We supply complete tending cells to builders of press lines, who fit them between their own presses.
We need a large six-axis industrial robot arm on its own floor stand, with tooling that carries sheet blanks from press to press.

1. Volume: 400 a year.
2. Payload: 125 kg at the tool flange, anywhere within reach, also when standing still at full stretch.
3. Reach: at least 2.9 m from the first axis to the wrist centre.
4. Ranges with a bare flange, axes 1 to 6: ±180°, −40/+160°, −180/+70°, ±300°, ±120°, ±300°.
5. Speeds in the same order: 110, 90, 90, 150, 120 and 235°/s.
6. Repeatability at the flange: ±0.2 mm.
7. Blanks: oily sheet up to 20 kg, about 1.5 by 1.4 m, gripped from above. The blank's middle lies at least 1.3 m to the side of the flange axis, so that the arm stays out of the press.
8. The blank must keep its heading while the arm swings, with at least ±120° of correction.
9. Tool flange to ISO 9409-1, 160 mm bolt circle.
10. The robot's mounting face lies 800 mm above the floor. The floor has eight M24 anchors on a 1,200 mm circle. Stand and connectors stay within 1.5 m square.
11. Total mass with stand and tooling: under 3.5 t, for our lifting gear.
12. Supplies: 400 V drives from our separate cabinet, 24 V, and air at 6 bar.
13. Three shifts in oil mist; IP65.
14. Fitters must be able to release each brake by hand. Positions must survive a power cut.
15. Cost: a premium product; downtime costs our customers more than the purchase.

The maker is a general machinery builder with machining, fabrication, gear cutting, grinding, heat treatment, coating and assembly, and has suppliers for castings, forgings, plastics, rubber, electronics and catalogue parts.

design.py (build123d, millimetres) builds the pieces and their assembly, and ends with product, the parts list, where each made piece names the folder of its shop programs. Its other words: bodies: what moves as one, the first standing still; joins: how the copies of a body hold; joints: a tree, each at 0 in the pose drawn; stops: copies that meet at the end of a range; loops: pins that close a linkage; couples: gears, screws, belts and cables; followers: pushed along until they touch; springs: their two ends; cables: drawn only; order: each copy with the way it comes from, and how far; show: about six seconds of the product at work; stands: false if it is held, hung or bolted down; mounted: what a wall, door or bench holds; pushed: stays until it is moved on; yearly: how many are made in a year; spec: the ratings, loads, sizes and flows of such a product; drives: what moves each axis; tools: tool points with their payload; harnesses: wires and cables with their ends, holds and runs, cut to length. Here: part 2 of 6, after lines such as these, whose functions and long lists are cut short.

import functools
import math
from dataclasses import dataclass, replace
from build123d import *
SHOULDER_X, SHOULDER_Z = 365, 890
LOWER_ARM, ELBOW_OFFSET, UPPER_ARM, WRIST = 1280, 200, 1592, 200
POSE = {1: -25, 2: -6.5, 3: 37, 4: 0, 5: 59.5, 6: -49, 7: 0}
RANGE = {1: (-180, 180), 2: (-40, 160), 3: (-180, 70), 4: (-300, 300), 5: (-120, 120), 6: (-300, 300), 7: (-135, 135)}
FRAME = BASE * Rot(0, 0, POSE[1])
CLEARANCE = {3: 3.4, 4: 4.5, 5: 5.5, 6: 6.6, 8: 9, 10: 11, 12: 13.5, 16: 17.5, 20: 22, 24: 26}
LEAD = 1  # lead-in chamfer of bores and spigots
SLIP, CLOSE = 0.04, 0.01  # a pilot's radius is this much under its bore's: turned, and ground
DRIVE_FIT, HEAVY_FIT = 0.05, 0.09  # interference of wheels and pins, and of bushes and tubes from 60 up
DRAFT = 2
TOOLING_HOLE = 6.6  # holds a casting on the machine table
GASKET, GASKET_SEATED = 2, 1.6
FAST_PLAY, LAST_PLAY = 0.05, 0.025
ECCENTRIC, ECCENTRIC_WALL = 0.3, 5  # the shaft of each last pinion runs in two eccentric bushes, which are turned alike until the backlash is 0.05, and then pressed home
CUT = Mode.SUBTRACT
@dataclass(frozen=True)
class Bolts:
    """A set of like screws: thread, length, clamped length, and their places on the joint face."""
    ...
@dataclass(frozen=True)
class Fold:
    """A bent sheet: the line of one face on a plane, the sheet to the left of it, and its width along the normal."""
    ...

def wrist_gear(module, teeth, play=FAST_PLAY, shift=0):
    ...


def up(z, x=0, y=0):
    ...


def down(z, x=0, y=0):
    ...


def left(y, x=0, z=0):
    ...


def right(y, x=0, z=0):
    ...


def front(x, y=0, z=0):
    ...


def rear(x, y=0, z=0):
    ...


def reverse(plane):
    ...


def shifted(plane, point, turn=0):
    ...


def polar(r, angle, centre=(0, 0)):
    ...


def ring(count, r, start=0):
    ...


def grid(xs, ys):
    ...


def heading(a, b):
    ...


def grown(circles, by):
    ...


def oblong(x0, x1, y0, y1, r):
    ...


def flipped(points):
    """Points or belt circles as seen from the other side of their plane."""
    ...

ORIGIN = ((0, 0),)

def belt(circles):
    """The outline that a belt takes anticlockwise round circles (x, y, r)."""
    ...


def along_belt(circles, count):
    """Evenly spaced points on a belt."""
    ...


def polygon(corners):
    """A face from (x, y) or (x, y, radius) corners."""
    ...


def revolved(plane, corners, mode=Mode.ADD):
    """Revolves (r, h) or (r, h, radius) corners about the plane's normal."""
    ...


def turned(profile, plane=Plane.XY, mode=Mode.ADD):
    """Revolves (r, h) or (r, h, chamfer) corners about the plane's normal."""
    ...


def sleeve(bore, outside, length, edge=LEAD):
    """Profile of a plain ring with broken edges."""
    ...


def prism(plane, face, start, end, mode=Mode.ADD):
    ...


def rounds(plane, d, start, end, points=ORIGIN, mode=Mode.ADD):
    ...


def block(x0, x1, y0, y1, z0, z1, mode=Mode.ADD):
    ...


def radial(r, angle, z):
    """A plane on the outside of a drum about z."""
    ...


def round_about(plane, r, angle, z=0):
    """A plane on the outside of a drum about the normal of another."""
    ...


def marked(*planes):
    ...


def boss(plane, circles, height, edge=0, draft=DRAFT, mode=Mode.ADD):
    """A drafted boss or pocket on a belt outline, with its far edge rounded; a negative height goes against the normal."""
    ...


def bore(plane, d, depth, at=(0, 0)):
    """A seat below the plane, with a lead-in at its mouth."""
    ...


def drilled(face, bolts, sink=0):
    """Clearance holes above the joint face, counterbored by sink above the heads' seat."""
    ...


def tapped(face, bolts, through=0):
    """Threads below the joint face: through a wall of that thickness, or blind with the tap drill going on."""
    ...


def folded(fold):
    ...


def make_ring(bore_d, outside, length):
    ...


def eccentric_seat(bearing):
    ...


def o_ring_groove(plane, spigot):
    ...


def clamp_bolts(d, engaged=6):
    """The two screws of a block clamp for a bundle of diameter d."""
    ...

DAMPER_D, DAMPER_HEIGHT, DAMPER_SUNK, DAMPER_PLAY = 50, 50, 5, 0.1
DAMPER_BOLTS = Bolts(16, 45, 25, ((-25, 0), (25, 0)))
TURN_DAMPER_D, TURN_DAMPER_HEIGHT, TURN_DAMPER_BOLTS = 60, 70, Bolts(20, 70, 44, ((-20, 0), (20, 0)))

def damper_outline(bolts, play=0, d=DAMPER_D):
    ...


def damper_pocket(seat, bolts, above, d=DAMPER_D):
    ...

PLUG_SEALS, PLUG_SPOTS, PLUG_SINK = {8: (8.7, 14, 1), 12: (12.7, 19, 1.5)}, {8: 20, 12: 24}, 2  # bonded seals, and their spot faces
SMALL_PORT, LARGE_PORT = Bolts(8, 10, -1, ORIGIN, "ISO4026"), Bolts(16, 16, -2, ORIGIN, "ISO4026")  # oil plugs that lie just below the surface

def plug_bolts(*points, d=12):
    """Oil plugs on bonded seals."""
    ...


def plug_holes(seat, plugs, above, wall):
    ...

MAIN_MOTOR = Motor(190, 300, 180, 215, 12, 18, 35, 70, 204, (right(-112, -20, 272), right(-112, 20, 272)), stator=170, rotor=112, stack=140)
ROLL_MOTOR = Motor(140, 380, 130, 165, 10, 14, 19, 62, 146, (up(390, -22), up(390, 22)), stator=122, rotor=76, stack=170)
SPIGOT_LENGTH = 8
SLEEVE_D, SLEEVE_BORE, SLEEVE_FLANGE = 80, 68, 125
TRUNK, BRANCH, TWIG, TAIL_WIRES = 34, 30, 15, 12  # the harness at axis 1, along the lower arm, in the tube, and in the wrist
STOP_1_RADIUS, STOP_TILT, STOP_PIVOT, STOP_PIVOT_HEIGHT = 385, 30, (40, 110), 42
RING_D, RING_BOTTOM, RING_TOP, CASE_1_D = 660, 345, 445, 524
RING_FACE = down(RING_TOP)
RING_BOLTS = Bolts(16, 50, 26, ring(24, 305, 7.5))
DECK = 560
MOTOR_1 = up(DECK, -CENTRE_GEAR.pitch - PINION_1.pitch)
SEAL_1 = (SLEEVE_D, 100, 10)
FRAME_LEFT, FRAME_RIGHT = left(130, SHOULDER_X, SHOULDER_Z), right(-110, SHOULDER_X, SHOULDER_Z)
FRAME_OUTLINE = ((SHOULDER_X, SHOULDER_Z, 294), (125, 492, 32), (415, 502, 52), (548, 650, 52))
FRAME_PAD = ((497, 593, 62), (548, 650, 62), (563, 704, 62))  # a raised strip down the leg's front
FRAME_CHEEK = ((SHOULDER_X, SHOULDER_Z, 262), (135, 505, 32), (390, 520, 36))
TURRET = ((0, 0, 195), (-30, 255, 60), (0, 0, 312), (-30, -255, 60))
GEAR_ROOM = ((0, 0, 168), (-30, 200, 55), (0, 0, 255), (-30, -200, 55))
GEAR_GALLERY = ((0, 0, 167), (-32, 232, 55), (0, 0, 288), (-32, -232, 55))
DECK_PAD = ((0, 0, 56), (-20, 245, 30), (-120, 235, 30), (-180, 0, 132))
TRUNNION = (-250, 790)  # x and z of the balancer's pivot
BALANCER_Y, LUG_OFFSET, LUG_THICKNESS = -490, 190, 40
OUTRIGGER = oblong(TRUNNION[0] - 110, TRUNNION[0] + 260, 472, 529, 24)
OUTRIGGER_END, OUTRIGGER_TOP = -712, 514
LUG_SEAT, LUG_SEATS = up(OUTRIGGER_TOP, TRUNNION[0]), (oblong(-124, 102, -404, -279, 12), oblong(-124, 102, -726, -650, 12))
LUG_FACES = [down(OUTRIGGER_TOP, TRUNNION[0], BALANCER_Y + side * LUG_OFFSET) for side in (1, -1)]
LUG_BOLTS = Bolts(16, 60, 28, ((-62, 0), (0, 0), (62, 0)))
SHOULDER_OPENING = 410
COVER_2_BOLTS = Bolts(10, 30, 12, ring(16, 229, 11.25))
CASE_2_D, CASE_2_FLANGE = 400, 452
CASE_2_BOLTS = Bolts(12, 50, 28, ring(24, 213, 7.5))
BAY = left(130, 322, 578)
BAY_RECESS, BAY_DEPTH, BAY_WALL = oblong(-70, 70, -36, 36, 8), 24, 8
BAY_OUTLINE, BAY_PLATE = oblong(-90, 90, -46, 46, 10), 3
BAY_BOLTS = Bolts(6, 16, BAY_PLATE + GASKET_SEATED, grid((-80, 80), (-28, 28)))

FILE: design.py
BRAKE_BOARD_HOLES = grid((-61, 61), (-25, 25))
BRAKE_BUTTONS, ENABLE_BUTTON, BRAKE_LAMP = grid(range(-50, 51, 20), (22,)), (50, 2), (-50, 2)
BOARD, BRAKE_SPACER = 1.6, 17
BRAKE_BOARD_BOLTS = Bolts(3, 25, BRAKE_SPACER + BOARD, BRAKE_BOARD_HOLES)
CABLE_WINDOW = oblong(135, 200, 565, 645, 22)
# The bay is open to the frame's hollow leg. A plate with a split entry frame shuts the leg's window, and a breather at its floor lets condensate out
WINDOW_FACE, WINDOW_OUTLINE, WINDOW_PLATE = left(130, 168, 606), oblong(-50, 50, -55, 55, 8), 3
WINDOW_BOLTS = Bolts(6, 16, WINDOW_PLATE + GASKET_SEATED, grid((-41, 41), (-46, 46)))
LEG_ENTRY_FACE, LEG_ENTRY_WINDOW, LEG_ENTRY_OUTLINE = up(WINDOW_PLATE), oblong(-18, 18, -32.5, 32.5, 3), oblong(-29, 29, -49, 49, 5)
LEG_ENTRY_BOLTS = Bolts(4, 20, 17, grid((-16, 16), (-41.5, 41.5)))  # the cut-out of housing size 10 B
LEG_ENTRY_CABLES = {"supply": (0, 13, 6.4), "brakes": (0, -13, 7.6)}  # place, diameter
BREATHER_FACE, BREATHER_THREAD, BREATHER_WAY = right(-110, 405, 487), Bolts(12, 10, 0, ORIGIN), (6, 60)
BOX_FACE = up(DECK, -66, 212)
BOX_BOLTS = Bolts(6, 16, 8, grid((-35, 35), (-45, 35)))
STOP_2_RADIUS, STOP_2_GAP = 255, 24.5  # the arm meets the dampers 2 degrees beyond the range
SHOULDER_STOPS = [shifted(FRAME_RIGHT.offset(-DAMPER_SUNK), polar(STOP_2_RADIUS, 90 - a), -a) for a in (RANGE[2][0] - STOP_2_GAP, RANGE[2][1] + STOP_2_GAP)]
TURN_STOP = down(458, STOP_1_RADIUS)
FRAME_STOPS = (*((seat, DAMPER_D, DAMPER_BOLTS, wall) for seat, wall in zip(SHOULDER_STOPS, (0, 24))), (TURN_STOP, TURN_DAMPER_D, TURN_DAMPER_BOLTS, 30))  # with the walls that their threads go through
FRAME_MARK = up(SHOULDER_Z + 290.7, SHOULDER_X, -95)
MAST = Fold(up(850), ((128, -110), (40, -110), (40, 45)), 6, 80)
MAST_BOLTS = Bolts(8, 20, 6, grid((110 - SHOULDER_X,), (-22, 22)))
MAST_CLAMP = Plane((34, 0, 890), (0, 0, 1), (-1, 0, 0))
FRAME_PLUG_FACE = up(544)
FRAME_PLUGS = plug_bolts((45, 128), (45, -128), d=8)
LEVEL_PLUG, LEVEL_WALL = Bolts(16, 16, 0, ORIGIN, "ISO4026"), 34  # the oil of axis 1 is filled up to it
LEVEL_FACE = shifted(radial(TURRET[0][2], 38.4, 506), (0, -156))
LIFTING_PAD = up(SHOULDER_Z + 296, SHOULDER_X)
LIFTING_HOLE = Bolts(16, 18, 0, ORIGIN)  # for lifting the frame alone
FRAME_TOOLING = grid((-310, -230, -150, -70), (-450, -520, -590))


def roof(z, reach=1000):
    """All that lies above two planes that fall away from the parting at height z."""
    fall = reach * math.tan(math.radians(1.2))
    prism(front(0), polygon([(-reach, z - fall), (0, z), (reach, z - fall), (reach, z + 200), (-reach, z + 200)]), -reach, reach, CUT)


@functools.cache
def frame_body():
    with BuildPart() as turret:
        prism(Plane.XY, belt(TURRET), 470, 560)
        roof(550)
        fillet([e for e in turret.edges() if e.bounding_box().min.Z > 535 and e.length > 1 and abs(e.center().Y) > 1], 10)
    with BuildPart() as body:
        revolved(Plane.XY, [(0, RING_TOP), (325, RING_TOP), (325, 486, 10), (0, 520)])
        add(turret.part)
        prism(Plane.XY, belt(DECK_PAD), 530, DECK)
        boss(right(0), FRAME_OUTLINE, 110, edge=8)
        boss(right(0), FRAME_OUTLINE, -88, edge=26)
        boss(right(0), FRAME_CHEEK, -130, edge=6)
        for height in (55, -55):
            boss(right(0), FRAME_PAD, height, edge=6)
        boss(right(0), OUTRIGGER, -OUTRIGGER_END, edge=8, draft=1)
        rounds(LIFTING_PAD, 56, -24, 0)
    return body.part


@functools.cache
def frame_rooms():
    with BuildPart() as shoulder:
        revolved(left(0, SHOULDER_X, SHOULDER_Z), [(0, -70), (262, -70, 16), (262, 58, 16), (230, 58, 8), (230, 100, 10), (0, 100)])
        block(0, 800, -200, 200, 500, 680, CUT)
        rounds(FRAME_LEFT, SHOULDER_OPENING - 8, -40, 1)
        rounds(FRAME_RIGHT, CASE_2_D - 8, -50, 1)
    with BuildPart() as leg:
        for height in (84, -60):
            boss(right(0), ((145, 573, 27), (222, 522, 28), (405, 518, 36), (550, 638, 22), (145, 630, 27)), height, edge=10)
        boss(right(0), ((145, 573, 27), (222, 536, 27), (385, 536, 27), (470, 633, 24), (145, 630, 27)), -98, edge=10)
        for height in (84, -98):
            boss(right(0), ((135, 620, 24), (185, 635, 24), (127, 708, 18)), height, edge=10)
        prism(right(0), belt(CABLE_WINDOW), -131, -60)
        prism(BAY, belt(BAY_RECESS), -BAY_DEPTH, 1)
        prism(BAY, belt(oblong(-52, 52, -28, 22, 8)), -70, 0)
    with BuildPart() as gears:
        boss(up(RING_TOP - 1), GEAR_ROOM, 77, edge=12)
        boss(up(486), GEAR_GALLERY, 35, edge=12)
        rounds(Plane.XY, CASE_1_D - 10, RING_TOP - 1, RING_TOP + 16)
        rounds(Plane.XY, SLEEVE_D + 7, 500, DECK + 1)
        rounds(MOTOR_1, 110, -60, 1)
    return shoulder.part, leg.part, gears.part


def make_frame():
    with BuildPart() as frame:
        add(frame_body())
        add(frame_rooms(), mode=CUT)
        bore(RING_FACE, CASE_1_D, 14)
        tapped(RING_FACE, RING_BOLTS)
        bore(up(DECK), SEAL_1[1], SEAL_1[2])
        bore(MOTOR_1, MAIN_MOTOR.spigot, SPIGOT_LENGTH)
        tapped(MOTOR_1, MAIN_MOTOR.bolts)
        tapped(BOX_FACE, BOX_BOLTS)
        for seat in LUG_SEATS:
            prism(LUG_SEAT, belt(seat), 0, DECK - OUTRIGGER_TOP, CUT)
        for face in LUG_FACES:
            drilled(face, LUG_BOLTS, sink=20)
        bore(FRAME_RIGHT, CASE_2_D, 42)
        tapped(FRAME_RIGHT, CASE_2_BOLTS)
        for seat, d, bolts, wall in FRAME_STOPS:
            damper_pocket(seat, bolts, 10, d)
            tapped(seat, bolts, wall)
        marked(FRAME_MARK)
        tapped(LEVEL_FACE.offset(0.1), LEVEL_PLUG, LEVEL_WALL)
        tapped(FRAME_RIGHT, MAST_BOLTS)
        bore(FRAME_LEFT, SHOULDER_OPENING, 34)
        tapped(FRAME_LEFT, COVER_2_BOLTS)
        tapped(BAY, BAY_BOLTS)
        tapped(WINDOW_FACE, WINDOW_BOLTS)
        tapped(BREATHER_FACE, BREATHER_THREAD)
        rounds(BREATHER_FACE, BREATHER_WAY[0], -BREATHER_WAY[1], 0, mode=CUT)
        tapped(BAY.offset(-BAY_DEPTH), BRAKE_BOARD_BOLTS, BAY_WALL)
        tapped(LIFTING_PAD, LIFTING_HOLE)
        plug_holes(FRAME_PLUG_FACE, FRAME_PLUGS, 17, 34)
        rounds(Plane.XY, TOOLING_HOLE, RING_TOP, DECK, FRAME_TOOLING, CUT)
    return frame.part


COVER_2_D, COVER_2_RIM, COVER_2_BOSS, COVER_2_SPIGOT = 500, 22, 45, SHOULDER_OPENING - 0.2
MOTOR_2_SEAT = shifted(up(COVER_2_BOSS), (0, 0), 168)
MOTOR_2 = Plane(FRAME_LEFT.location * MOTOR_2_SEAT.location)
COVER_2_PLUGS, COVER_2_PLUG_SEAT = plug_bolts(polar(182, -105), polar(182, 75)), up(COVER_2_RIM - PLUG_SINK)
COVER_2 = ((75, COVER_2_BOSS), (75, 14), (135, 14, 10), (155, 4, 10), (190, 4, 4), (194, -10), (COVER_2_SPIGOT / 2, -10), (COVER_2_SPIGOT / 2, 0), (COVER_2_D / 2 - 0.5, 0),
           (COVER_2_D / 2, 14), (COVER_2_D / 2 - 0.3, COVER_2_RIM, 5), (158, COVER_2_RIM, 20), (136, COVER_2_BOSS))


def make_shoulder_cover():
    with BuildPart() as cover:
        revolved(Plane.XY, COVER_2)
        chamfer(cover.edges().group_by(Axis.Z)[0].sort_by(SortBy.RADIUS)[-1], LEAD)
        bore(up(COVER_2_BOSS), MAIN_MOTOR.spigot, SPIGOT_LENGTH)
        tapped(MOTOR_2_SEAT, MAIN_MOTOR.bolts, COVER_2_BOSS - 14)
        drilled(Plane.XY, COVER_2_BOLTS, sink=COVER_2_RIM - COVER_2_BOLTS.grip)
        plug_holes(COVER_2_PLUG_SEAT, COVER_2_PLUGS, PLUG_SINK, 16)
    return cover.part


def make_bay_cover():
    with BuildPart() as cover:
        prism(Plane.XY, belt(BAY_OUTLINE), 0, BAY_PLATE)
        drilled(Plane.XY, BAY_BOLTS)
        rounds(Plane.XY, 16, 0, BAY_PLATE, (*BRAKE_BUTTONS, ENABLE_BUTTON), CUT)  # finger holes guard the brake buttons
        rounds(Plane.XY, 8, 0, BAY_PLATE, [BRAKE_LAMP], CUT)
    return cover.part


def make_bay_gasket():
    with BuildPart() as gasket:  # a clear membrane: it seals the bay's front, and the buttons are pressed through it
        prism(Plane.XY, belt(BAY_OUTLINE), 0, GASKET)
        drilled(Plane.XY, BAY_BOLTS)
    return gasket.part


def make_window_gasket():
    with BuildPart() as gasket:
        prism(Plane.XY, belt(WINDOW_OUTLINE), 0, GASKET)
        prism(Plane.XY, belt(oblong(-33, 33, -48, 48, 12)), 0, GASKET, CUT)
        drilled(Plane.XY, WINDOW_BOLTS)
    return gasket.part


def make_window_plate():
    with BuildPart() as plate:
        prism(Plane.XY, belt(WINDOW_OUTLINE), 0, WINDOW_PLATE)
        prism(Plane.XY, belt(LEG_ENTRY_WINDOW), 0, WINDOW_PLATE, CUT)
        drilled(Plane.XY, WINDOW_BOLTS)
        tapped(LEG_ENTRY_FACE, LEG_ENTRY_BOLTS, WINDOW_PLATE)
    return plate.part


def make_breather():
    with BuildPart() as breather:
        turned(((0, -BREATHER_THREAD.length), (BREATHER_THREAD.d / 2, -BREATHER_THREAD.length, 0.6), (BREATHER_THREAD.d / 2, 0), (0, 0)))
        prism(Plane.XY, polygon(ring(6, 9.8)), 0, 7)
        rounds(Plane.XY, 3, -BREATHER_THREAD.length, 7, mode=CUT)
    return breather.part


def make_cable_mast():
    with BuildPart() as mast:
        folded(MAST)
        drilled(FRAME_RIGHT, MAST_BOLTS)
        tapped(MAST_CLAMP, clamp_bolts(TRUNK), MAST.thickness)
    return mast.part


# The black box on the frame holds the measurement board; its floor is bent up into the grey guard beside it.
BOX_SIDE, BOX_WALL, BOX_SHELL = 160, 4, 127
BOX_HEIGHT = BOX_SHELL + 2 * GASKET_SEATED
GUARD_X = -100
BOX_FLOOR = Fold(right(175), ((GUARD_X, 178), (GUARD_X, 0), (BOX_SIDE / 2, 0)), BOX_BOLTS.grip, 255)
BOX_LID_BOLTS = Bolts(6, 140, BOX_HEIGHT + 3, grid((-68, 68), (-68, 68)))
# The plugs pass the lid's window, the lid is lowered along the cables, and a split entry frame seals and grips them, each above its socket
ENTRY_FACE, ENTRY_WINDOW, ENTRY_OUTLINE = up(3, 0, -32), oblong(-56, 56, -18, 18, 3), oblong(-73.5, 73.5, -29, 29, 5)
ENTRY_BOLTS = Bolts(4, 20, 17, grid((-65, 65), (-16, 16)))  # the cut-out of housing size 24 B
ENTRY_CABLES = {1: (-39, 11, 6.8), 2: (-13, 11, 6.8), 7: (13, 11, 6.1), 8: (39, 11, 7.6), 6: (-39, -11, 6.2), 5: (-13, -11, 6.2), 4: (13, -11, 6.2), 3: (39, -11, 6.8)}  # by socket: place, diameter
MAIN_BOARD = (116, 132)
MAIN_BOARD_HOLES = grid((-52, 52), (-52, 52))
CELL_HOLDER, CELL_HOLDER_HOLES = (-26, 54), ((2.8, 6), (49.2, -6))  # for a lithium cell of size AA (IEC 14505)
MAIN_SPACER = 11
MAIN_BOARD_BOLTS = Bolts(3, 16, MAIN_SPACER + BOARD, MAIN_BOARD_HOLES)


def make_box_floor():
    with BuildPart() as floor:
        folded(BOX_FLOOR)
        block(-70, 81, BOX_SIDE / 2, 176, 0, BOX_FLOOR.thickness, CUT)
        drilled(Plane.XY, BOX_BOLTS)
        for bolts in (BOX_LID_BOLTS, MAIN_BOARD_BOLTS):
            tapped(up(BOX_FLOOR.thickness), bolts, BOX_FLOOR.thickness)
        rounds(front(GUARD_X, 125, 85), 16, 0, BOX_FLOOR.thickness, mode=CUT)
    return floor.part


def make_box_shell():
    half = BOX_SIDE / 2
    with BuildPart() as shell:
        prism(Plane.XY, belt(oblong(-half, half, -half, half, 6)), 0, BOX_SHELL)
        prism(Plane.XY, belt(grown(oblong(-half, half, -half, half, 6), -BOX_WALL)), 0, BOX_SHELL, CUT)
    return shell.part


def make_box_gasket():
    half = BOX_SIDE / 2
    with BuildPart() as gasket:  # one under the shell and one under the lid
        prism(Plane.XY, belt(oblong(-half, half, -half, half, 6)), 0, GASKET)
        prism(Plane.XY, belt(oblong(8 - half, half - 8, 8 - half, half - 8, 32)), 0, GASKET, CUT)
        drilled(Plane.XY, BOX_LID_BOLTS)
    return gasket.part


def make_box_lid():
    half = BOX_SIDE / 2
    with BuildPart() as lid:
        prism(Plane.XY, belt(oblong(-half, half, -half, half, 6)), 0, 3)
        rounds(Plane.XY, CLEARANCE[BOX_LID_BOLTS.d], 0, 3, BOX_LID_BOLTS.points, CUT)
        prism(ENTRY_FACE, belt(ENTRY_WINDOW), -3, 0, CUT)
        tapped(ENTRY_FACE, ENTRY_BOLTS, 3)
    return lid.part


def make_cable_entry(outline, bolts, cables):
    with BuildPart() as entry:
        prism(Plane.XY, belt(outline), 0, bolts.grip)
        drilled(Plane.XY, bolts)
        for x, y, d in cables.values():
            rounds(Plane.XY, d, 0, bolts.grip, [(x, y)], CUT)
    return entry.part


def make_board(size, holes):
    with BuildPart() as board:
        Box(*size, BOARD, align=(Align.CENTER, Align.CENTER, Align.MIN))
        rounds(Plane.XY, 3.2, 0, BOARD, holes, CUT)
    return board.part


def make_measurement_board():
    with BuildPart() as board:
        add(make_board(MAIN_BOARD, MAIN_BOARD_HOLES))
        rounds(up(0, *CELL_HOLDER), 2.6, 0, BOARD, CELL_HOLDER_HOLES, CUT)
    return board.part


BRAKE_BOARD = (130, 58)


def make_brake_board():
    return make_board(BRAKE_BOARD, BRAKE_BOARD_HOLES)


# ---------------------------------------------------------------- axis 2 and lower arm
CARRIER_2_D = 360
HUB_2_INNER, HUB_2_OUTER, HUB_2_D, HUB_2_FLOOR = -170, -352, 440, -214
HUB_2_POCKET = ((0, 0, 184),)
CARRIER_2_SEAT = right(HUB_2_INNER - 6)
CRANK_RADIUS = 160
CRANK_ANGLE = heading((SHOULDER_X, SHOULDER_Z), TRUNNION)  # the balancer is at dead centre when the arm is upright
CRANK = right(-455, *polar(CRANK_RADIUS, CRANK_ANGLE))
CRANK_PIN_D, CRANK_PIN_SEAT = 60, 70
CRANK_LOCK = Bolts(10, 25, 0, ORIGIN, "ISO4026")  # its tip stands in a dimple of the pin
CRANK_DIMPLE, CRANK_LOCK_Z = 4, -45
CRANK_LOCK_FACE = Plane((*polar(CRANK_PIN_D / 2 - CRANK_DIMPLE + CRANK_LOCK.length, CRANK_ANGLE), CRANK_LOCK_Z), (0, 0, 1), (*polar(1, CRANK_ANGLE), 0))
CRANK_LOCK_MOUTH, CRANK_LOCK_WALL = Plane(CRANK.location * CRANK_LOCK_FACE.location).offset(4), 27
CRANK_HOLLOW = [(0, 3), (26, 3), (26, -78), (38, -100), (38, -230), (18, -255), (18, -288), (0, -288)]
CARRIER_2_BOLTS = Bolts(16, 65, 36, tuple(polar(146, CRANK_ANGLE + 36 + 18 * k) for k in range(17)))
HUB_3_INNER, HUB_3_OUTER = right(-160, 0, LOWER_ARM), right(-296, 0, LOWER_ARM)
HUB_3_D, HUB_3_OPENING, CASE_3_D, CASE_3_SEAT_D = 388, 334, 264, 316
CASE_3_BOLTS = Bolts(12, 55, 33, ring(20, 147, 9))
ELBOW_COVER_BOLTS = Bolts(6, 12, 3, ring(6, 177, 30))
STOP_3_RADIUS, STOP_3_ANGLE, STOP_3_GAP = 205, -79, 16  # the arm's boss meets the elbow's dampers 2 degrees beyond the range
MARK_3_ANGLE = 107
ARM_MARKS = up(STOP_2_RADIUS + 24.2, 0, -135), Plane(right(-172, 0, LOWER_ARM).location * radial(191.3, MARK_3_ANGLE, 0).location)
ARM_PARTING, ARM_WALL, ARM_EDGE = -250, 22, 26
# Sections of the lower arm: height, rear and front, right and left.
ARM_ROWS = ((0, -196, 204, -344, -180), (140, -178, 208, -346, -184), (280, -156, 202, -348, -196), (420, -152, 182, -348, -206), (560, -176, 158, -344, -204), (700, -206, 143, -334, -192),
            (840, -232, 138, -318, -176), (980, -250, 142, -302, -168), (1120, -260, 152, -292, -166), (1250, -250, 168, -288, -166), (1360, -204, 146, -288, -166), (1440, -88, 70, -288, -166))
ARM_BRACKET_FACE = right(-356, 10, 450)
ARM_BRACKET_BOLTS = Bolts(8, 20, 6, ((-24, 0), (24, 0)))
ARM_CLAMP = Plane((-40, -324, 900), (0, 0, 1), (0, -1, 0))
ARM_CORE_HOLES = ((15, 320), (-30, 690))
ARM_TOOLING = ((45, 588), (-115, 580), (-10, 1020), (-170, 1020), (105, 250), (-70, 250))
ARM_BRACKET = Fold(front(-30), ((-356, 475), (-356, 410), (-540, 410), (-540, 305))[::-1], 6, 80)
ARM_BRACKET_CLAMP = Plane((10, -546, 335), (0, 0, 1), (0, -1, 0))


def arm_sections(rows, wall=0):
    for z, x0, x1, y0, y1 in rows:
        x0, x1, y0, y1, edge = x0 + wall, x1 - wall, y0 + wall, y1 - wall, ARM_EDGE - wall / 2
        yield up(z) * polygon([(x0, ARM_PARTING), (x0 + 4, y0, edge), (x1 - 4, y0, edge), (x1, ARM_PARTING), (x1 - 4, y1, edge), (x0 + 4, y1, edge)])


@functools.cache
def lower_arm_body():
    parting, elbow = right(ARM_PARTING), right(ARM_PARTING, 0, LOWER_ARM)
    with BuildPart() as body:
        loft(list(arm_sections(ARM_ROWS)))
        boss(parting, ((0, 0, HUB_2_D / 2),), ARM_PARTING - HUB_2_OUTER, edge=12)
        boss(parting, ((0, 0, HUB_2_D / 2),), ARM_PARTING - HUB_2_INNER, edge=8)
        boss(elbow, ((0, 0, HUB_3_D / 2),), ARM_PARTING - HUB_3_OUTER.origin.Y, edge=4)
        boss(elbow, ((0, 0, HUB_3_D / 2),), ARM_PARTING - HUB_3_INNER.origin.Y, edge=4)
        boss(right(HUB_2_OUTER - 3), HUB_2_POCKET, HUB_2_OUTER - 3 - HUB_2_FLOOR, edge=10, mode=CUT)
        boss(right(HUB_2_FLOOR + 10), ((*polar(CRANK_RADIUS, CRANK_ANGLE), 58),), HUB_2_FLOOR + 10 - CRANK.origin.Y, edge=5, draft=1.2)
        boss(left(-215, 0, STOP_2_RADIUS), damper_outline(DAMPER_BOLTS, 2), 92, edge=5)
        boss(left(-180, *polar(STOP_3_RADIUS, STOP_3_ANGLE, (0, LOWER_ARM))), ((0, 0, DAMPER_D / 2 + 1),), 44, edge=4)
        boss(left(-185, -40, 1120), ((-110, -20, 40), (30, 30, 45), (110, -15, 35))[::-1], 24, edge=4, draft=8)
        boss(left(-210, -25, 738), ((-85, 0, 22), (85, 0, 22)), 32, edge=5, draft=6)
        boss(left(-215, -35, 640), ((0, 0, 62),), 21, edge=3, draft=6)
        for x, z in ARM_TOOLING[:2]:
            boss(left(-215, x, z), ((0, 0, 22),), 24, edge=4, draft=6)
        boss(ARM_BRACKET_FACE.offset(-20), oblong(-46, 46, -30, 30, 14), 20, edge=3, draft=6)
        boss(ARM_CLAMP.offset(-26), oblong(-24, 24, -40, 40, 14), 26, edge=3, draft=6)
    return body.part


@functools.cache
def lower_arm_room():
    with BuildPart() as room:
        loft(list(arm_sections(ARM_ROWS[:-1], ARM_WALL)))
        rounds(right(0), 410, 100, 400, mode=CUT)
        block(-300, 300, -400, -100, -10, 120, CUT)
        rounds(HUB_3_INNER, 370, -10, CASE_3_BOLTS.grip + 3, mode=CUT)
        rounds(HUB_3_OUTER, 400, -24, 10, mode=CUT)
        rounds(HUB_3_INNER, HUB_3_OPENING, CASE_3_BOLTS.grip + 3, 137)
        rounds(HUB_3_INNER, CASE_3_D - 8, -1, 50)
        rounds(right(-280), 90, 0, 80, ARM_CORE_HOLES)
    return room.part


def make_lower_arm():
    with BuildPart() as arm:
        add(lower_arm_body())
        add(lower_arm_room(), mode=CUT)
        revolved(CRANK, CRANK_HOLLOW, CUT)
        bore(left(HUB_2_INNER), CARRIER_2_D, 6)
        drilled(CARRIER_2_SEAT, CARRIER_2_BOLTS, sink=3)
        bore(CRANK, CRANK_PIN_D, CRANK_PIN_SEAT)
        tapped(CRANK_LOCK_MOUTH, CRANK_LOCK, CRANK_LOCK_WALL)
        bore(reverse(HUB_3_INNER), CASE_3_D, 38)
        drilled(HUB_3_INNER, CASE_3_BOLTS)
        rounds(HUB_3_INNER, CASE_3_SEAT_D, CASE_3_BOLTS.grip, CASE_3_BOLTS.grip + 4, mode=CUT)
        tapped(HUB_3_OUTER, ELBOW_COVER_BOLTS)
        tapped(ARM_BRACKET_FACE, ARM_BRACKET_BOLTS)
        tapped(ARM_CLAMP, clamp_bolts(BRANCH))
        marked(*ARM_MARKS)
        rounds(right(0), TOOLING_HOLE, 140, 360, ARM_TOOLING, CUT)
    return arm.part


def make_reducer_2_case():
    with BuildPart() as case:  # origin on the frame's right face
        turned(((CARRIER_2_D / 2 + 0.1, -130), (CASE_2_D / 2 - SLIP, -130, LEAD), (CASE_2_D / 2 - SLIP, 0), (CASE_2_FLANGE / 2, 0), (CASE_2_FLANGE / 2, 42, 2), (CASE_2_D / 2, 42), (CASE_2_D / 2, 54, 2), (CARRIER_2_D / 2 + 0.1, 54)))
        o_ring_groove(up(-12), CASE_2_D)
        drilled(Plane.XY, CASE_2_BOLTS, sink=14)
    return case.part


def make_reducer_2_carrier():
    with BuildPart() as carrier:  # origin on its output face
        turned(((0, 0), (CARRIER_2_D / 2 - SLIP, 0, LEAD), (CARRIER_2_D / 2 - SLIP, -205), (22.1, -205), (22.1, -70), (0, -70)))
        tapped(Plane.XY, CARRIER_2_BOLTS)
    return carrier.part


def make_elbow_cover():
    with BuildPart() as cover:
        rounds(Plane.XY, 374, 0, 3)
        drilled(Plane.XY, ELBOW_COVER_BOLTS)
    return cover.part


def make_arm_bracket():
    with BuildPart() as bracket:
        folded(ARM_BRACKET)
        drilled(ARM_BRACKET_FACE, ARM_BRACKET_BOLTS)
        tapped(ARM_BRACKET_CLAMP, clamp_bolts(BRANCH), ARM_BRACKET.thickness)
    return bracket.part


# ---------------------------------------------------------------- balancer; origin at its pivot, x toward the crank pin
CRANK_NOW = polar(CRANK_RADIUS, CRANK_ANGLE - POSE[2], (SHOULDER_X, SHOULDER_Z))
BALANCER = FRAME * Pos(TRUNNION[0], BALANCER_Y, TRUNNION[1]) * Rot(0, -heading(TRUNNION, CRANK_NOW), 0)
EYE_X = math.dist(TRUNNION, CRANK_NOW)
BARREL_D, BARREL_WALL, BARREL_REAR, BARREL_FRONT = 273, 11.5, -570, 340  # cylinder tube, honed to 250 H8
BARREL_SEAT = 270  # its front is turned to this, and the collar slides on up to the shoulder
BARREL_BORE = BARREL_D - 2 * BARREL_WALL
BARREL_PILOT = BARREL_BORE / 2 - 0.2
ROD_D, ROD_LENGTH, ROD_SEAT, EYE_SHANK = 60, 880, 12, 95
PISTON_X = EYE_X - EYE_SHANK - ROD_LENGTH - ROD_SEAT
GUIDE_FLANGE, HEAD_PILOT, SPRING_STEPS, SPRING_SPIGOT = 10, 4, (0, 10, 18), 26
SPRING_LENGTH = round((BARREL_FRONT - HEAD_PILOT - PISTON_X - GUIDE_FLANGE) / 2, 2)
GUIDE_X = PISTON_X + SPRING_LENGTH + GUIDE_FLANGE / 2
# Wire, outside, active coils, free and fitted length. The two packs of three pull with 21 kN when the arm is upright, 44 kN when it lies level, and 61 kN at the end of the range.
# With coil curvature, that is 285, 605 and 840 MPa of shear in the outer spring; its plain shear stays under 700, where EN 13906-1 allows 790, and it stays 36 mm clear of solid, or 6 with plain ends.
SPRING_SIZES = {"Outer spring": (30, 240, 5.75, 505), "Middle spring": (21, 170, 8.25, 488), "Inner spring": (15, 118, 11.5, 470)}
SPRINGS = {name: (*size, round(SPRING_LENGTH - 2 * step, 2)) for (name, size), step in zip(SPRING_SIZES.items(), SPRING_STEPS)}
# Each seat has three steps, which hold the end coils within 2.3 mm; 5 mm lie between the springs, and between the outer one and the bore.
STEP_RADII = [outside / 2 - wire - 1 for wire, outside, *_ in SPRINGS.values()]


def spring_steps(z, way):
    heights = [z + way * height for height in (*SPRING_STEPS, SPRING_SPIGOT)]
    return tuple(corner for r, foot, top in zip(STEP_RADII, heights, heights[1:]) for corner in ((r, foot), (r, top, LEAD)))


HEAD_INSIDE, HEAD_THICKNESS = -HEAD_PILOT - SPRING_SPIGOT, 22
BARREL_HEAD = ((38, HEAD_INSIDE, LEAD), *spring_steps(-HEAD_PILOT, -1)[::-1], (BARREL_PILOT, -HEAD_PILOT, LEAD), (BARREL_PILOT, 0), (BARREL_SEAT / 2, 0), (BARREL_SEAT / 2, HEAD_THICKNESS, 8),
               (38, HEAD_THICKNESS, LEAD))
WIPER, GUIDE_RING_LENGTH = (ROD_D, 70, 7), HEAD_THICKNESS - HEAD_INSIDE
WIPER_SEAT = GUIDE_RING_LENGTH - WIPER[2]
GUIDE_RING = ((ROD_D / 2 + 0.1, -6, LEAD), (42, -6, LEAD), (42, 0), (38 + HEAVY_FIT / 2, 0), (38 + HEAVY_FIT / 2, GUIDE_RING_LENGTH, LEAD), (WIPER[1] / 2, GUIDE_RING_LENGTH, 0.5), (WIPER[1] / 2, WIPER_SEAT),
              (ROD_D / 2 + 0.1, WIPER_SEAT, 0.5))
BARREL_LID = ((0, 0), (BARREL_PILOT, 0, LEAD), (BARREL_PILOT, 20, 3), (0, 20))
LID_SCREW = Bolts(8, 25, BARREL_D / 2 - BARREL_PILOT, ORIGIN)
BARREL_LENGTH = BARREL_FRONT - BARREL_REAR
LID_FACES = [radial(BARREL_PILOT, 22.5 + 45 * k, 10) for k in range(8)]
JACK_PLUGS = Bolts(12, 16, 0, ((-70, 0), (70, 0)), "ISO4026")  # two long screws in their place push the piston forward and free the eye
PISTON_BOLT = Bolts(24, 60, 21, ORIGIN, "ISO4017")
PISTON_REAR, PISTON_BAND_SEAT, PISTON_BAND_WIDTH = -24, 236, 18
PISTON = ((13, ROD_SEAT - PISTON_BOLT.grip, LEAD), (28, ROD_SEAT - PISTON_BOLT.grip), (28, PISTON_REAR, LEAD), (PISTON_BAND_SEAT / 2, PISTON_REAR, LEAD), (PISTON_BAND_SEAT / 2, PISTON_REAR + PISTON_BAND_WIDTH),
          (BARREL_BORE / 2 - 2, PISTON_REAR + PISTON_BAND_WIDTH, 0.5), (BARREL_BORE / 2 - 2, 0, LEAD), *spring_steps(0, 1), (ROD_D / 2 + 0.05, SPRING_SPIGOT, LEAD), (ROD_D / 2 + 0.05, ROD_SEAT), (13, ROD_SEAT, LEAD))
PISTON_BAND = sleeve(PISTON_BAND_SEAT - HEAVY_FIT, BARREL_BORE - 0.3, PISTON_BAND_WIDTH)  # shrunk on; it runs in the honed bore
# Rod and eye are drawn together on their stud with 700 Nm on the bench, the rod held by its flats: 160 kN of preload, so that the stud feels 13 MPa of each stroke.
ROD_STUD, EYE_STUD = Bolts(24, 40, 0, ORIGIN), Bolts(24, 30, 0, ORIGIN)
ROD_FLATS, ROD_FLAT_SPAN = (front(27.5), rear(-27.5)), (20, 50)  # 55 across, where no bush or wiper runs
GUIDE_BUSH_D, GUIDE_LENGTH = 70, 90
GUIDE_HALF = ((BARREL_BORE / 2 - 3, GUIDE_FLANGE / 2, LEAD), *spring_steps(GUIDE_FLANGE / 2, 1)[:-1], (STEP_RADII[-1], GUIDE_LENGTH / 2, 2), (GUIDE_BUSH_D / 2, GUIDE_LENGTH / 2, LEAD))
SPRING_GUIDE = flipped(GUIDE_HALF) + GUIDE_HALF
GUIDE_BUSH = sleeve(ROD_D + 0.3, GUIDE_BUSH_D + HEAVY_FIT, GUIDE_LENGTH)
EYE_BEARING, EYE_HOLE = (50, 90, 28), 80
EYE_OUTLINE, EYE_WIDTH = ((0, 0, 68), (-EYE_SHANK + 8, 22, 8), (-EYE_SHANK + 8, -22, 8)), 45
EYE_SEAT = EYE_WIDTH / 2 + EYE_BEARING[2] / 2
RETAINER_BOLTS, RETAINER_REACH = Bolts(6, 16, 5, ring(4, 56.5, 45)), EYE_SEAT - EYE_BEARING[2] - 0.1
EYE_RETAINER = ((EYE_HOLE / 2, -RETAINER_REACH, 0.5), (EYE_BEARING[1] / 2 - 0.1, -RETAINER_REACH, LEAD), (EYE_BEARING[1] / 2 - 0.1, 0), (66, 0, 0.5), (66, RETAINER_BOLTS.grip, LEAD),
                (EYE_HOLE / 2, RETAINER_BOLTS.grip, LEAD))
PIN_SHOULDER = CRANK.origin.Y - BALANCER_Y - EYE_BEARING[2] / 2
CRANK_PIN = ((0, -CRANK_PIN_SEAT), ((CRANK_PIN_D + DRIVE_FIT) / 2, -CRANK_PIN_SEAT, 2), ((CRANK_PIN_D + DRIVE_FIT) / 2, PIN_SHOULDER), (EYE_BEARING[0] / 2, PIN_SHOULDER),
             (EYE_BEARING[0] / 2, PIN_SHOULDER + EYE_BEARING[2] - 0.5, LEAD), (0, PIN_SHOULDER + EYE_BEARING[2] - 0.5))
PIN_WASHER = sleeve(17, 62, 8)
PIN_BOLT = Bolts(16, 35, 8.5, ORIGIN)
COLLAR_THICKNESS, COLLAR_EAR = 90, LUG_OFFSET - LUG_THICKNESS / 2 - 4.2
BARREL_SHOULDER = -COLLAR_THICKNESS / 2 - BARREL_REAR
COLLAR_FACES = front(COLLAR_EAR, 0, COLLAR_THICKNESS / 2), rear(-COLLAR_EAR, 0, COLLAR_THICKNESS / 2)
COLLAR_TOOLING = grid((-150, 150), (-45, 45))
# The trunnions are of one piece with the collar, and see 52 MPa in bending; a hardened sleeve on each runs in the bush.
TRUNNION_D, STUB_D, STUB_LENGTH, BUSH_D = 60, 50, 42, 70
TRUNNION_SLEEVE = sleeve(STUB_D - DRIVE_FIT, TRUNNION_D, STUB_LENGTH)
NIPPLE_THREAD, GREASE_WAY, GREASE_OUTLET = Bolts(6, 5.5, 0, ORIGIN), 3, 22
BUSH = ((TRUNNION_D / 2 + 0.11, -4, LEAD), (BUSH_D / 2 + 6, -4, 0.5), (BUSH_D / 2 + 6, 0), ((BUSH_D + HEAVY_FIT) / 2, 0), ((BUSH_D + HEAVY_FIT) / 2, 38, LEAD), (TRUNNION_D / 2 + 0.11, 38, LEAD))
LUG_HEIGHT = TRUNNION[1] - OUTRIGGER_TOP
LUG_OUTLINE = ((0, 0, 58), (-82, 10 - LUG_HEIGHT, 10), (82, 10 - LUG_HEIGHT, 10))
BRIDGE_TOP = 1080
BRIDGE_BOLTS = Bolts(8, 25, 6, ((-40, -48), (40, -48)))
BRIDGE_SIDES = [BALANCER_Y + side * (LUG_OFFSET + LUG_THICKNESS / 2) for side in (1, -1)]
BRIDGE = Fold(front(TRUNNION[0] - 54), ((BRIDGE_SIDES[1], 725), (BRIDGE_SIDES[1], BRIDGE_TOP), (BRIDGE_SIDES[0], BRIDGE_TOP), (BRIDGE_SIDES[0], 725)), 6, 224)
BRIDGE_FACES = [Plane((TRUNNION[0], BRIDGE_SIDES[0], TRUNNION[1]), (-1, 0, 0), (0, 1, 0)), right(BRIDGE_SIDES[1], *TRUNNION)]
BRIDGE_CLAMPS = [shifted(up(BRIDGE_TOP + 6), (TRUNNION[0], -350), -90), up(BRIDGE_TOP + 6, TRUNNION[0] + 145, -610)]

def make_barrel():
    with BuildPart() as barrel:
        turned(((BARREL_BORE / 2, 0, 2), (BARREL_D / 2, 0), (BARREL_D / 2, BARREL_SHOULDER), (BARREL_SEAT / 2 - 0.1, BARREL_SHOULDER), (BARREL_SEAT / 2 - 0.1, BARREL_LENGTH, LEAD), (BARREL_BORE / 2, BARREL_LENGTH)))
        for face in LID_FACES:
            rounds(face, CLEARANCE[LID_SCREW.d], -1, BARREL_WALL + 1, mode=CUT)
    return barrel.part


def make_turned(profile):
    with BuildPart() as piece:
        turned(profile)
    return piece.part


def make_barrel_head():
    return make_turned(BARREL_HEAD)


def make_guide_ring():
    return make_turned(GUIDE_RING)


def make_wiper():
    lip, case, width = WIPER[0] / 2, WIPER[1] / 2, WIPER[2]
    return make_turned(((lip + 2, 0), (case, 0, 0.5), (case, width), (lip, width), (lip, width - 2)))


def make_barrel_lid():
    with BuildPart() as lid:
        turned(BARREL_LID)
        for face in LID_FACES:
            tapped(face, LID_SCREW)
        tapped(down(0), JACK_PLUGS, BARREL_LID[-1][1])
    return lid.part


def make_piston():
    return make_turned(PISTON)


def make_piston_band():
    return make_turned(PISTON_BAND)


def make_rod():
    with BuildPart() as rod:
        rounds(Plane.XY, ROD_D, 0, ROD_LENGTH)
        for flat in ROD_FLATS:
            block(flat.origin.X, 2 * flat.origin.X, -ROD_D, ROD_D, *ROD_FLAT_SPAN, CUT)
        tapped(down(0), PISTON_BOLT)
        tapped(up(ROD_LENGTH), ROD_STUD)
    return rod.part


def make_stud():
    with BuildPart() as stud:
        rounds(Plane.XY, ROD_STUD.d, -ROD_STUD.length - EYE_STUD.length, 0)
    return stud.part


def make_rod_eye():
    with BuildPart() as eye:
        prism(Plane.XY, belt(EYE_OUTLINE), -EYE_WIDTH / 2, EYE_WIDTH / 2)
        rounds(Plane.XY, EYE_HOLE, -EYE_WIDTH / 2, 0, mode=CUT)
        bore(up(EYE_WIDTH / 2), EYE_BEARING[1], EYE_SEAT)
        tapped(up(EYE_WIDTH / 2), RETAINER_BOLTS)
        tapped(rear(-EYE_SHANK), EYE_STUD)
    return eye.part


def make_eye_retainer():
    with BuildPart() as retainer:
        turned(EYE_RETAINER)
        drilled(Plane.XY, RETAINER_BOLTS)
    return retainer.part


def make_spring(name):
    wire, outside, *_, fitted = SPRINGS[name]
    return make_ring(outside - 2 * wire, outside, fitted)


def make_outer_spring():
    return make_spring("Outer spring")


def make_middle_spring():
    return make_spring("Middle spring")


def make_inner_spring():
    return make_spring("Inner spring")


def make_spring_guide():
    return make_turned(SPRING_GUIDE)


def make_guide_bush():
    return make_turned(GUIDE_BUSH)


def collar_body():
    with BuildPart() as body:
        rounds(Plane.XY, 316, 0, COLLAR_THICKNESS)
        prism(Plane.XY, belt(oblong(-COLLAR_EAR, COLLAR_EAR, -60, 60, 8)), 0, COLLAR_THICKNESS)
    return body.part


def make_collar():
    with BuildPart() as collar:
        add(collar_body())
        bore(down(0), BARREL_SEAT, COLLAR_THICKNESS)
        rounds(Plane.XY, TOOLING_HOLE, 0, COLLAR_THICKNESS, COLLAR_TOOLING, CUT)
        for face in COLLAR_FACES:
            turned(((0, 0), (STUB_D / 2, 0), (STUB_D / 2, STUB_LENGTH, LEAD), (0, STUB_LENGTH)), face)
            tapped(face.offset(STUB_LENGTH), NIPPLE_THREAD)
            rounds(face, GREASE_WAY, GREASE_OUTLET - 2, STUB_LENGTH, mode=CUT)
            rounds(round_about(face, 0, 0, GREASE_OUTLET), GREASE_WAY, -STUB_D, STUB_D, mode=CUT)
    return collar.part


def make_trunnion_sleeve():
    with BuildPart() as race:
        turned(TRUNNION_SLEEVE)
        rounds(radial(0, 0, GREASE_OUTLET), GREASE_WAY + 2, -TRUNNION_D, TRUNNION_D, mode=CUT)
    return race.part


def make_grease_nipple():
    with BuildPart() as nipple:  # DIN 71412 A
        turned(((0, -NIPPLE_THREAD.length), (3, -NIPPLE_THREAD.length, 0.6), (3, 3), (2.4, 4), (2.4, 6.5), (3.25, 7.5), (2.2, 10.5), (0, 10.5)))
        prism(Plane.XY, polygon(ring(6, 4.04)), 0, 3)
    return nipple.part


def make_bush():
    return make_turned(BUSH)


def make_lug():
    with BuildPart() as lug:
        prism(Plane.XY, belt(LUG_OUTLINE), 0, LUG_THICKNESS)
        bore(down(0), BUSH_D, LUG_THICKNESS)
        tapped(right(-LUG_HEIGHT, 0, LUG_THICKNESS / 2), LUG_BOLTS)
        tapped(up(LUG_THICKNESS), BRIDGE_BOLTS, LUG_THICKNESS)
    return lug.part


def make_crank_pin():
    with BuildPart() as pin:
        turned(CRANK_PIN)
        tapped(up(CRANK_PIN[-1][1]), PIN_BOLT)
        rounds(CRANK_LOCK_FACE, CLEARANCE[CRANK_LOCK.d], -CRANK_LOCK.length, 0, mode=CUT)
    return pin.part


def make_pin_washer():
    return make_turned(PIN_WASHER)


def make_cable_bridge():
    with BuildPart() as bridge:
        folded(BRIDGE)
        block(TRUNNION[0] + 54, 0, -570, -200, 500, 1200, CUT)
        block(TRUNNION[0] + 54, 0, -800, -650, 500, 1200, CUT)
        for face in BRIDGE_FACES:
            drilled(face, BRIDGE_BOLTS)
            rounds(face, 20, 0, BRIDGE.thickness, mode=CUT)  # for the grease gun
        for face in BRIDGE_CLAMPS:
            tapped(face, clamp_bolts(BRANCH), BRIDGE.thickness)
    return bridge.part


# ---------------------------------------------------------------- axis 3 and arm housing
HOUSING_RIGHT = right(-125)
CARRIER_3_D = 230
CARRIER_3_SEAT = HOUSING_RIGHT.offset(-6)
CARRIER_3_BOLTS = Bolts(16, 180, 154, ring(12, 88, 15))
MOTOR_3 = shifted(left(110), (0, 0), 90)
DISH_D = 436
# The pinion's room is the sump of reducer 3. With the upper arm 70 degrees down, the plugs in the dish are filler, level and drain, and one more drains the reducer's case
ELBOW_PORTS, ELBOW_PORT_WAY = [round_about(left(11), DISH_D / 2, angle) for angle in (180, 90, 25)], (10, 110)
CASE_3_R, CARRIER_3_O_RING, CARRIER_3_WAYS = 162, 129.8, ring(3, 33)
CASE_3_PORT, CASE_3_WALL = radial(CASE_3_R, -108, -14), 48
DAMPER_3_HEIGHT, DAMPER_3_BOSS, DAMPER_3_SUNK = 34, 38, 6  # each damper stands in a pocket of its boss
DAMPER_3_BOLTS = Bolts(16, 35, 18, ORIGIN)
ELBOW_STOPS = [shifted(HOUSING_RIGHT.offset(-DAMPER_3_SUNK), polar(STOP_3_RADIUS, STOP_3_ANGLE + a)) for a in (RANGE[3][1] + STOP_3_GAP, RANGE[3][0] - STOP_3_GAP)]
HOUSING_MARKS = right(-110, ELBOW_OFFSET / math.tan(math.radians(MARK_3_ANGLE)), ELBOW_OFFSET), left(127, 80, ELBOW_OFFSET)
NOSE = front(95, 0, ELBOW_OFFSET)
NOSE_D, NOSE_RELIEF = 232, 24
TUBE_D = 190
SEAL_4, FRONT_BEARING, REAR_BEARING = (TUBE_D, 220, 15), (150, 210, 38), (130, 180, 32)
FRONT_BEARING_X, REAR_BEARING_X = 37, -420
FRONT_RELIEF = (196, 8)  # room for the bearing's cage, as behind each of the others
CASE_FACE = rear(-470, 0, ELBOW_OFFSET)  # on this face, points are (to the left, downward)
CASE_FLOOR, CASE_FRONT = -402, -363
GEAR_FLOOR = rear(CASE_FLOOR, 0, ELBOW_OFFSET)
# Three spur stages, 56.5 : 1
PINION_4, WHEEL_A, PINION_A, WHEEL_B, PINION_B, TUBE_GEAR = (wrist_gear(*size) for size in ((2, 22), (2, 66), (2.5, 17), (2.5, 68), (3, 17, LAST_PLAY), (3, 80, LAST_PLAY)))
MOTOR_4_AT = (218, 0)
SHAFT_B_ANGLE = -56
SHAFT_B_AT = polar(PINION_B.pitch + TUBE_GEAR.pitch, SHAFT_B_ANGLE)
BUSH_B_AT = polar(ECCENTRIC, SHAFT_B_ANGLE + 90, SHAFT_B_AT)


def apex(a, b, to_a, to_b):
    """The point at those distances from a and b, to the right of the line from a to b."""
    span = math.dist(a, b)
    return polar(to_a, heading(a, b) - math.degrees(math.acos((to_a ** 2 + span ** 2 - to_b ** 2) / (2 * to_a * span))), a)


SHAFT_A_AT = apex(SHAFT_B_AT, MOTOR_4_AT, PINION_A.pitch + WHEEL_B.pitch, PINION_4.pitch + WHEEL_A.pitch)
MOTOR_4_TURN = 8  # keeps the motor's screws clear of the bearing seat of shaft A
MOTOR_4, MOTOR_4_SEAT = shifted(front(-370, MOTOR_4_AT[0], ELBOW_OFFSET), (0, 0), MOTOR_4_TURN), oblong(-72, 72, -72, 72, 22)
CASE_OUTLINE = ((0, 0, 150), (-64, -96, 72), (0, -150, 98), (75, -125, 118), (192, -85, 108), (212, 12, 96))
CASE_ROOM = grown(CASE_OUTLINE, -22)
GEAR_COVER_BOLTS = Bolts(8, 30, 14, along_belt(grown(CASE_OUTLINE, -11), 12))
GEAR_COVER_DOWELS, GEAR_COVER_DOWEL_HOLE = along_belt(grown(CASE_OUTLINE, -11), 48)[3::24], (8.02, 12)
GEAR_COVER_HEIGHT, GEAR_COVER_CEILING = 86, 56
SHAFT_BEARING, SHAFT_RELIEF = (25, 52, 16), (45, 3)
SHAFT_SEATS = (SHAFT_A_AT, SHAFT_BEARING[1]), (BUSH_B_AT, eccentric_seat(SHAFT_BEARING))
SEAL_TAIL = (80, 100, 10)
CASE_PLUGS = Bolts(8, 16, -6, ((-25, 195), (240, 125), (150, -88)), "ISO4026")  # they shut the tooling holes
CASE_PLUG_FACE, CASE_PLUG_WALL = front(CASE_FRONT, 0, ELBOW_OFFSET), CASE_FRONT - CASE_FLOOR
GEAR_COVER_PLUGS, GEAR_COVER_PLUG_SEAT = plug_bolts((15, -170), (170, 40)), up(GEAR_COVER_HEIGHT - PLUG_SINK)
CASE_BOSS, CASE_BOSS_END = oblong(-455, -390, 400, 468, 14), 150  # on top of the gear case
RIB_FACE = left(110)
RIB = oblong(-205, 90, 296, 348, 24)
RAIL_PLATE_BOLTS = Bolts(8, 20, 6, ((-170, -322), (-30, -322)))
RAIL_STAY_BOLTS = Bolts(8, 20, 6, ((30, -322), (65, -322)))


@functools.cache
def arm_housing_body():
    with BuildPart() as notch:  # the dish gives way to the tube
        for side in (1, -1):
            boss(right(0), oblong(88, 300, 70, 300, 4), side * 100, draft=-DRAFT)
        revolved(left(0), [(0, -110), (138, -110), (146, 0), (138, 110), (0, 110)], CUT)
    with BuildPart() as dish:
        revolved(left(0), [(0, -125), (126, -125, 3), (132, -2, 12), (184, -2, 12), (188, -62, 5), (DISH_D / 2 - 3, -62, 8), (DISH_D / 2, 0), (DISH_D / 2 - 1, 28, 22), (140, 46, 25), (134, 110, 4), (0, 110)])
        add(notch.part, mode=CUT)
    with BuildPart() as case:
        prism(CASE_FACE, belt(CASE_OUTLINE), CASE_FACE.origin.X - CASE_FRONT, 0)
        prism(Plane.XY, polygon([(CASE_FRONT - 8, -400), (CASE_FRONT, 0), (CASE_FRONT - 8, 400), (0, 400), (0, -400)]), -100, 600, CUT)
    with BuildPart() as body:
        revolved(front(0, 0, ELBOW_OFFSET), [(0, -400), (128, -400), (128, -345, 20), (110, -300, 40), (110, -30, 40), (127, 5, 20), (127, NOSE.origin.X - 1, 4), (98, NOSE.origin.X + 3), (0, NOSE.origin.X + 3)])
        add([dish.part, case.part])
        boss(right(0), RIB, -RIB_FACE.origin.Y, edge=4)
        boss(right(0), RIB, 45, edge=16)
        for height in (20, -CASE_BOSS_END):
            boss(right(0), CASE_BOSS, height, edge=6)
        boss(right(0), ((-150, 70, 60), (-330, 120, 40), (-150, 140, 40))[::-1], -22, edge=8)
        boss(right(0), ((-150, 70, 60), (-330, 120, 40), (-150, 140, 40))[::-1], 22, edge=8)
        for seat in ELBOW_STOPS:
            boss(seat.offset(seat.origin.Y), ((0, 0, DAMPER_3_BOSS),), DAMPER_3_SUNK - seat.origin.Y, edge=2)
        boss(ELBOW_STOPS[0].offset(ELBOW_STOPS[0].origin.Y), ((0, 0, DAMPER_3_BOSS),), -24, edge=12)
    return body.part


@functools.cache
def arm_housing_rooms():
    with BuildPart() as barrel:
        rounds(front(0, 0, ELBOW_OFFSET), 170, -420, 96)
        rounds(NOSE, FRONT_BEARING[1] - 10, FRONT_BEARING_X + 4 - NOSE.origin.X, 4)
        boss(CASE_FACE.offset(1), CASE_ROOM, CASE_FACE.origin.X - 1 - CASE_FLOOR, edge=6, draft=1)
        rounds(CASE_FACE, REAR_BEARING[1] + 30, CASE_FACE.origin.X - REAR_BEARING_X, CASE_FACE.origin.X - CASE_FLOOR - 1, mode=CUT)
        rounds(front(0, 0, ELBOW_OFFSET), 170, -430, -380)
    with BuildPart() as pinion:
        revolved(left(0), [(0, -126), (45, -126), (45, -78, 8), (106, -78, 14), (112, 20), (108, 72, 14), (60, 72, 6), (60, 111), (0, 111)])
        revolved(front(0, 0, ELBOW_OFFSET), [(0, -150), (106, -150), (106, 10), (124, 28), (124, 150), (0, 150)], CUT)
    return barrel.part, pinion.part


def make_arm_housing():
    with BuildPart() as housing:
        add(arm_housing_body())
        add(arm_housing_rooms(), mode=CUT)
        bore(HOUSING_RIGHT, CARRIER_3_D, 6)
        tapped(CARRIER_3_SEAT, CARRIER_3_BOLTS)
        for seat in ELBOW_STOPS:
            damper_pocket(seat, DAMPER_3_BOLTS, DAMPER_3_SUNK + 3)
            tapped(seat, DAMPER_3_BOLTS)
        marked(*HOUSING_MARKS)
        bore(MOTOR_3, MAIN_MOTOR.spigot, SPIGOT_LENGTH)
        tapped(MOTOR_3, MAIN_MOTOR.bolts)
        tapped(RIB_FACE, RAIL_PLATE_BOLTS)
        tapped(RIB_FACE, RAIL_STAY_BOLTS)
        rounds(NOSE, NOSE_D, 0, NOSE_RELIEF, mode=CUT)
        bore(NOSE, SEAL_4[1], SEAL_4[2])
        bore(NOSE.offset(-SEAL_4[2]), FRONT_BEARING[1], NOSE.origin.X - SEAL_4[2] - FRONT_BEARING_X)
        bore(rear(REAR_BEARING_X, 0, ELBOW_OFFSET), REAR_BEARING[1], REAR_BEARING[2])
        rounds(front(FRONT_BEARING_X, 0, ELBOW_OFFSET), FRONT_RELIEF[0], -FRONT_RELIEF[1], 0, mode=CUT)
        for at, d in SHAFT_SEATS:
            bore(GEAR_FLOOR, d, SHAFT_BEARING[2], at)
            rounds(GEAR_FLOOR, SHAFT_RELIEF[0], -SHAFT_BEARING[2] - SHAFT_RELIEF[1], 0, [at], CUT)
        for port in ELBOW_PORTS:
            tapped(port, LARGE_PORT)
            rounds(port, ELBOW_PORT_WAY[0], -ELBOW_PORT_WAY[1], 0, mode=CUT)
        prism(MOTOR_4, belt(MOTOR_4_SEAT), 0, 8, CUT)
        bore(MOTOR_4, ROLL_MOTOR.spigot, SPIGOT_LENGTH)
        rounds(MOTOR_4, 60, -40, 0, mode=CUT)
        tapped(MOTOR_4, ROLL_MOTOR.bolts)
        tapped(CASE_FACE, GEAR_COVER_BOLTS)
        rounds(CASE_FACE, 8, -12, 0, GEAR_COVER_DOWELS, CUT)
        tapped(CASE_PLUG_FACE, CASE_PLUGS, CASE_PLUG_WALL)
    return housing.part


def make_reducer_3_case():
    with BuildPart() as case:  # origin on the lower arm's inner face
        turned(((CARRIER_3_D / 2 + 0.1, -28), (CASE_3_R, -28, 2), (CASE_3_R, 0), (CASE_3_D / 2 - SLIP, 0), (CASE_3_D / 2 - SLIP, 130, LEAD), (CARRIER_3_D / 2 + 0.1, 130)))
        o_ring_groove(up(12), CASE_3_D)
        tapped(Plane.XY, CASE_3_BOLTS, 28)
        tapped(CASE_3_PORT, SMALL_PORT, CASE_3_WALL)
    return case.part
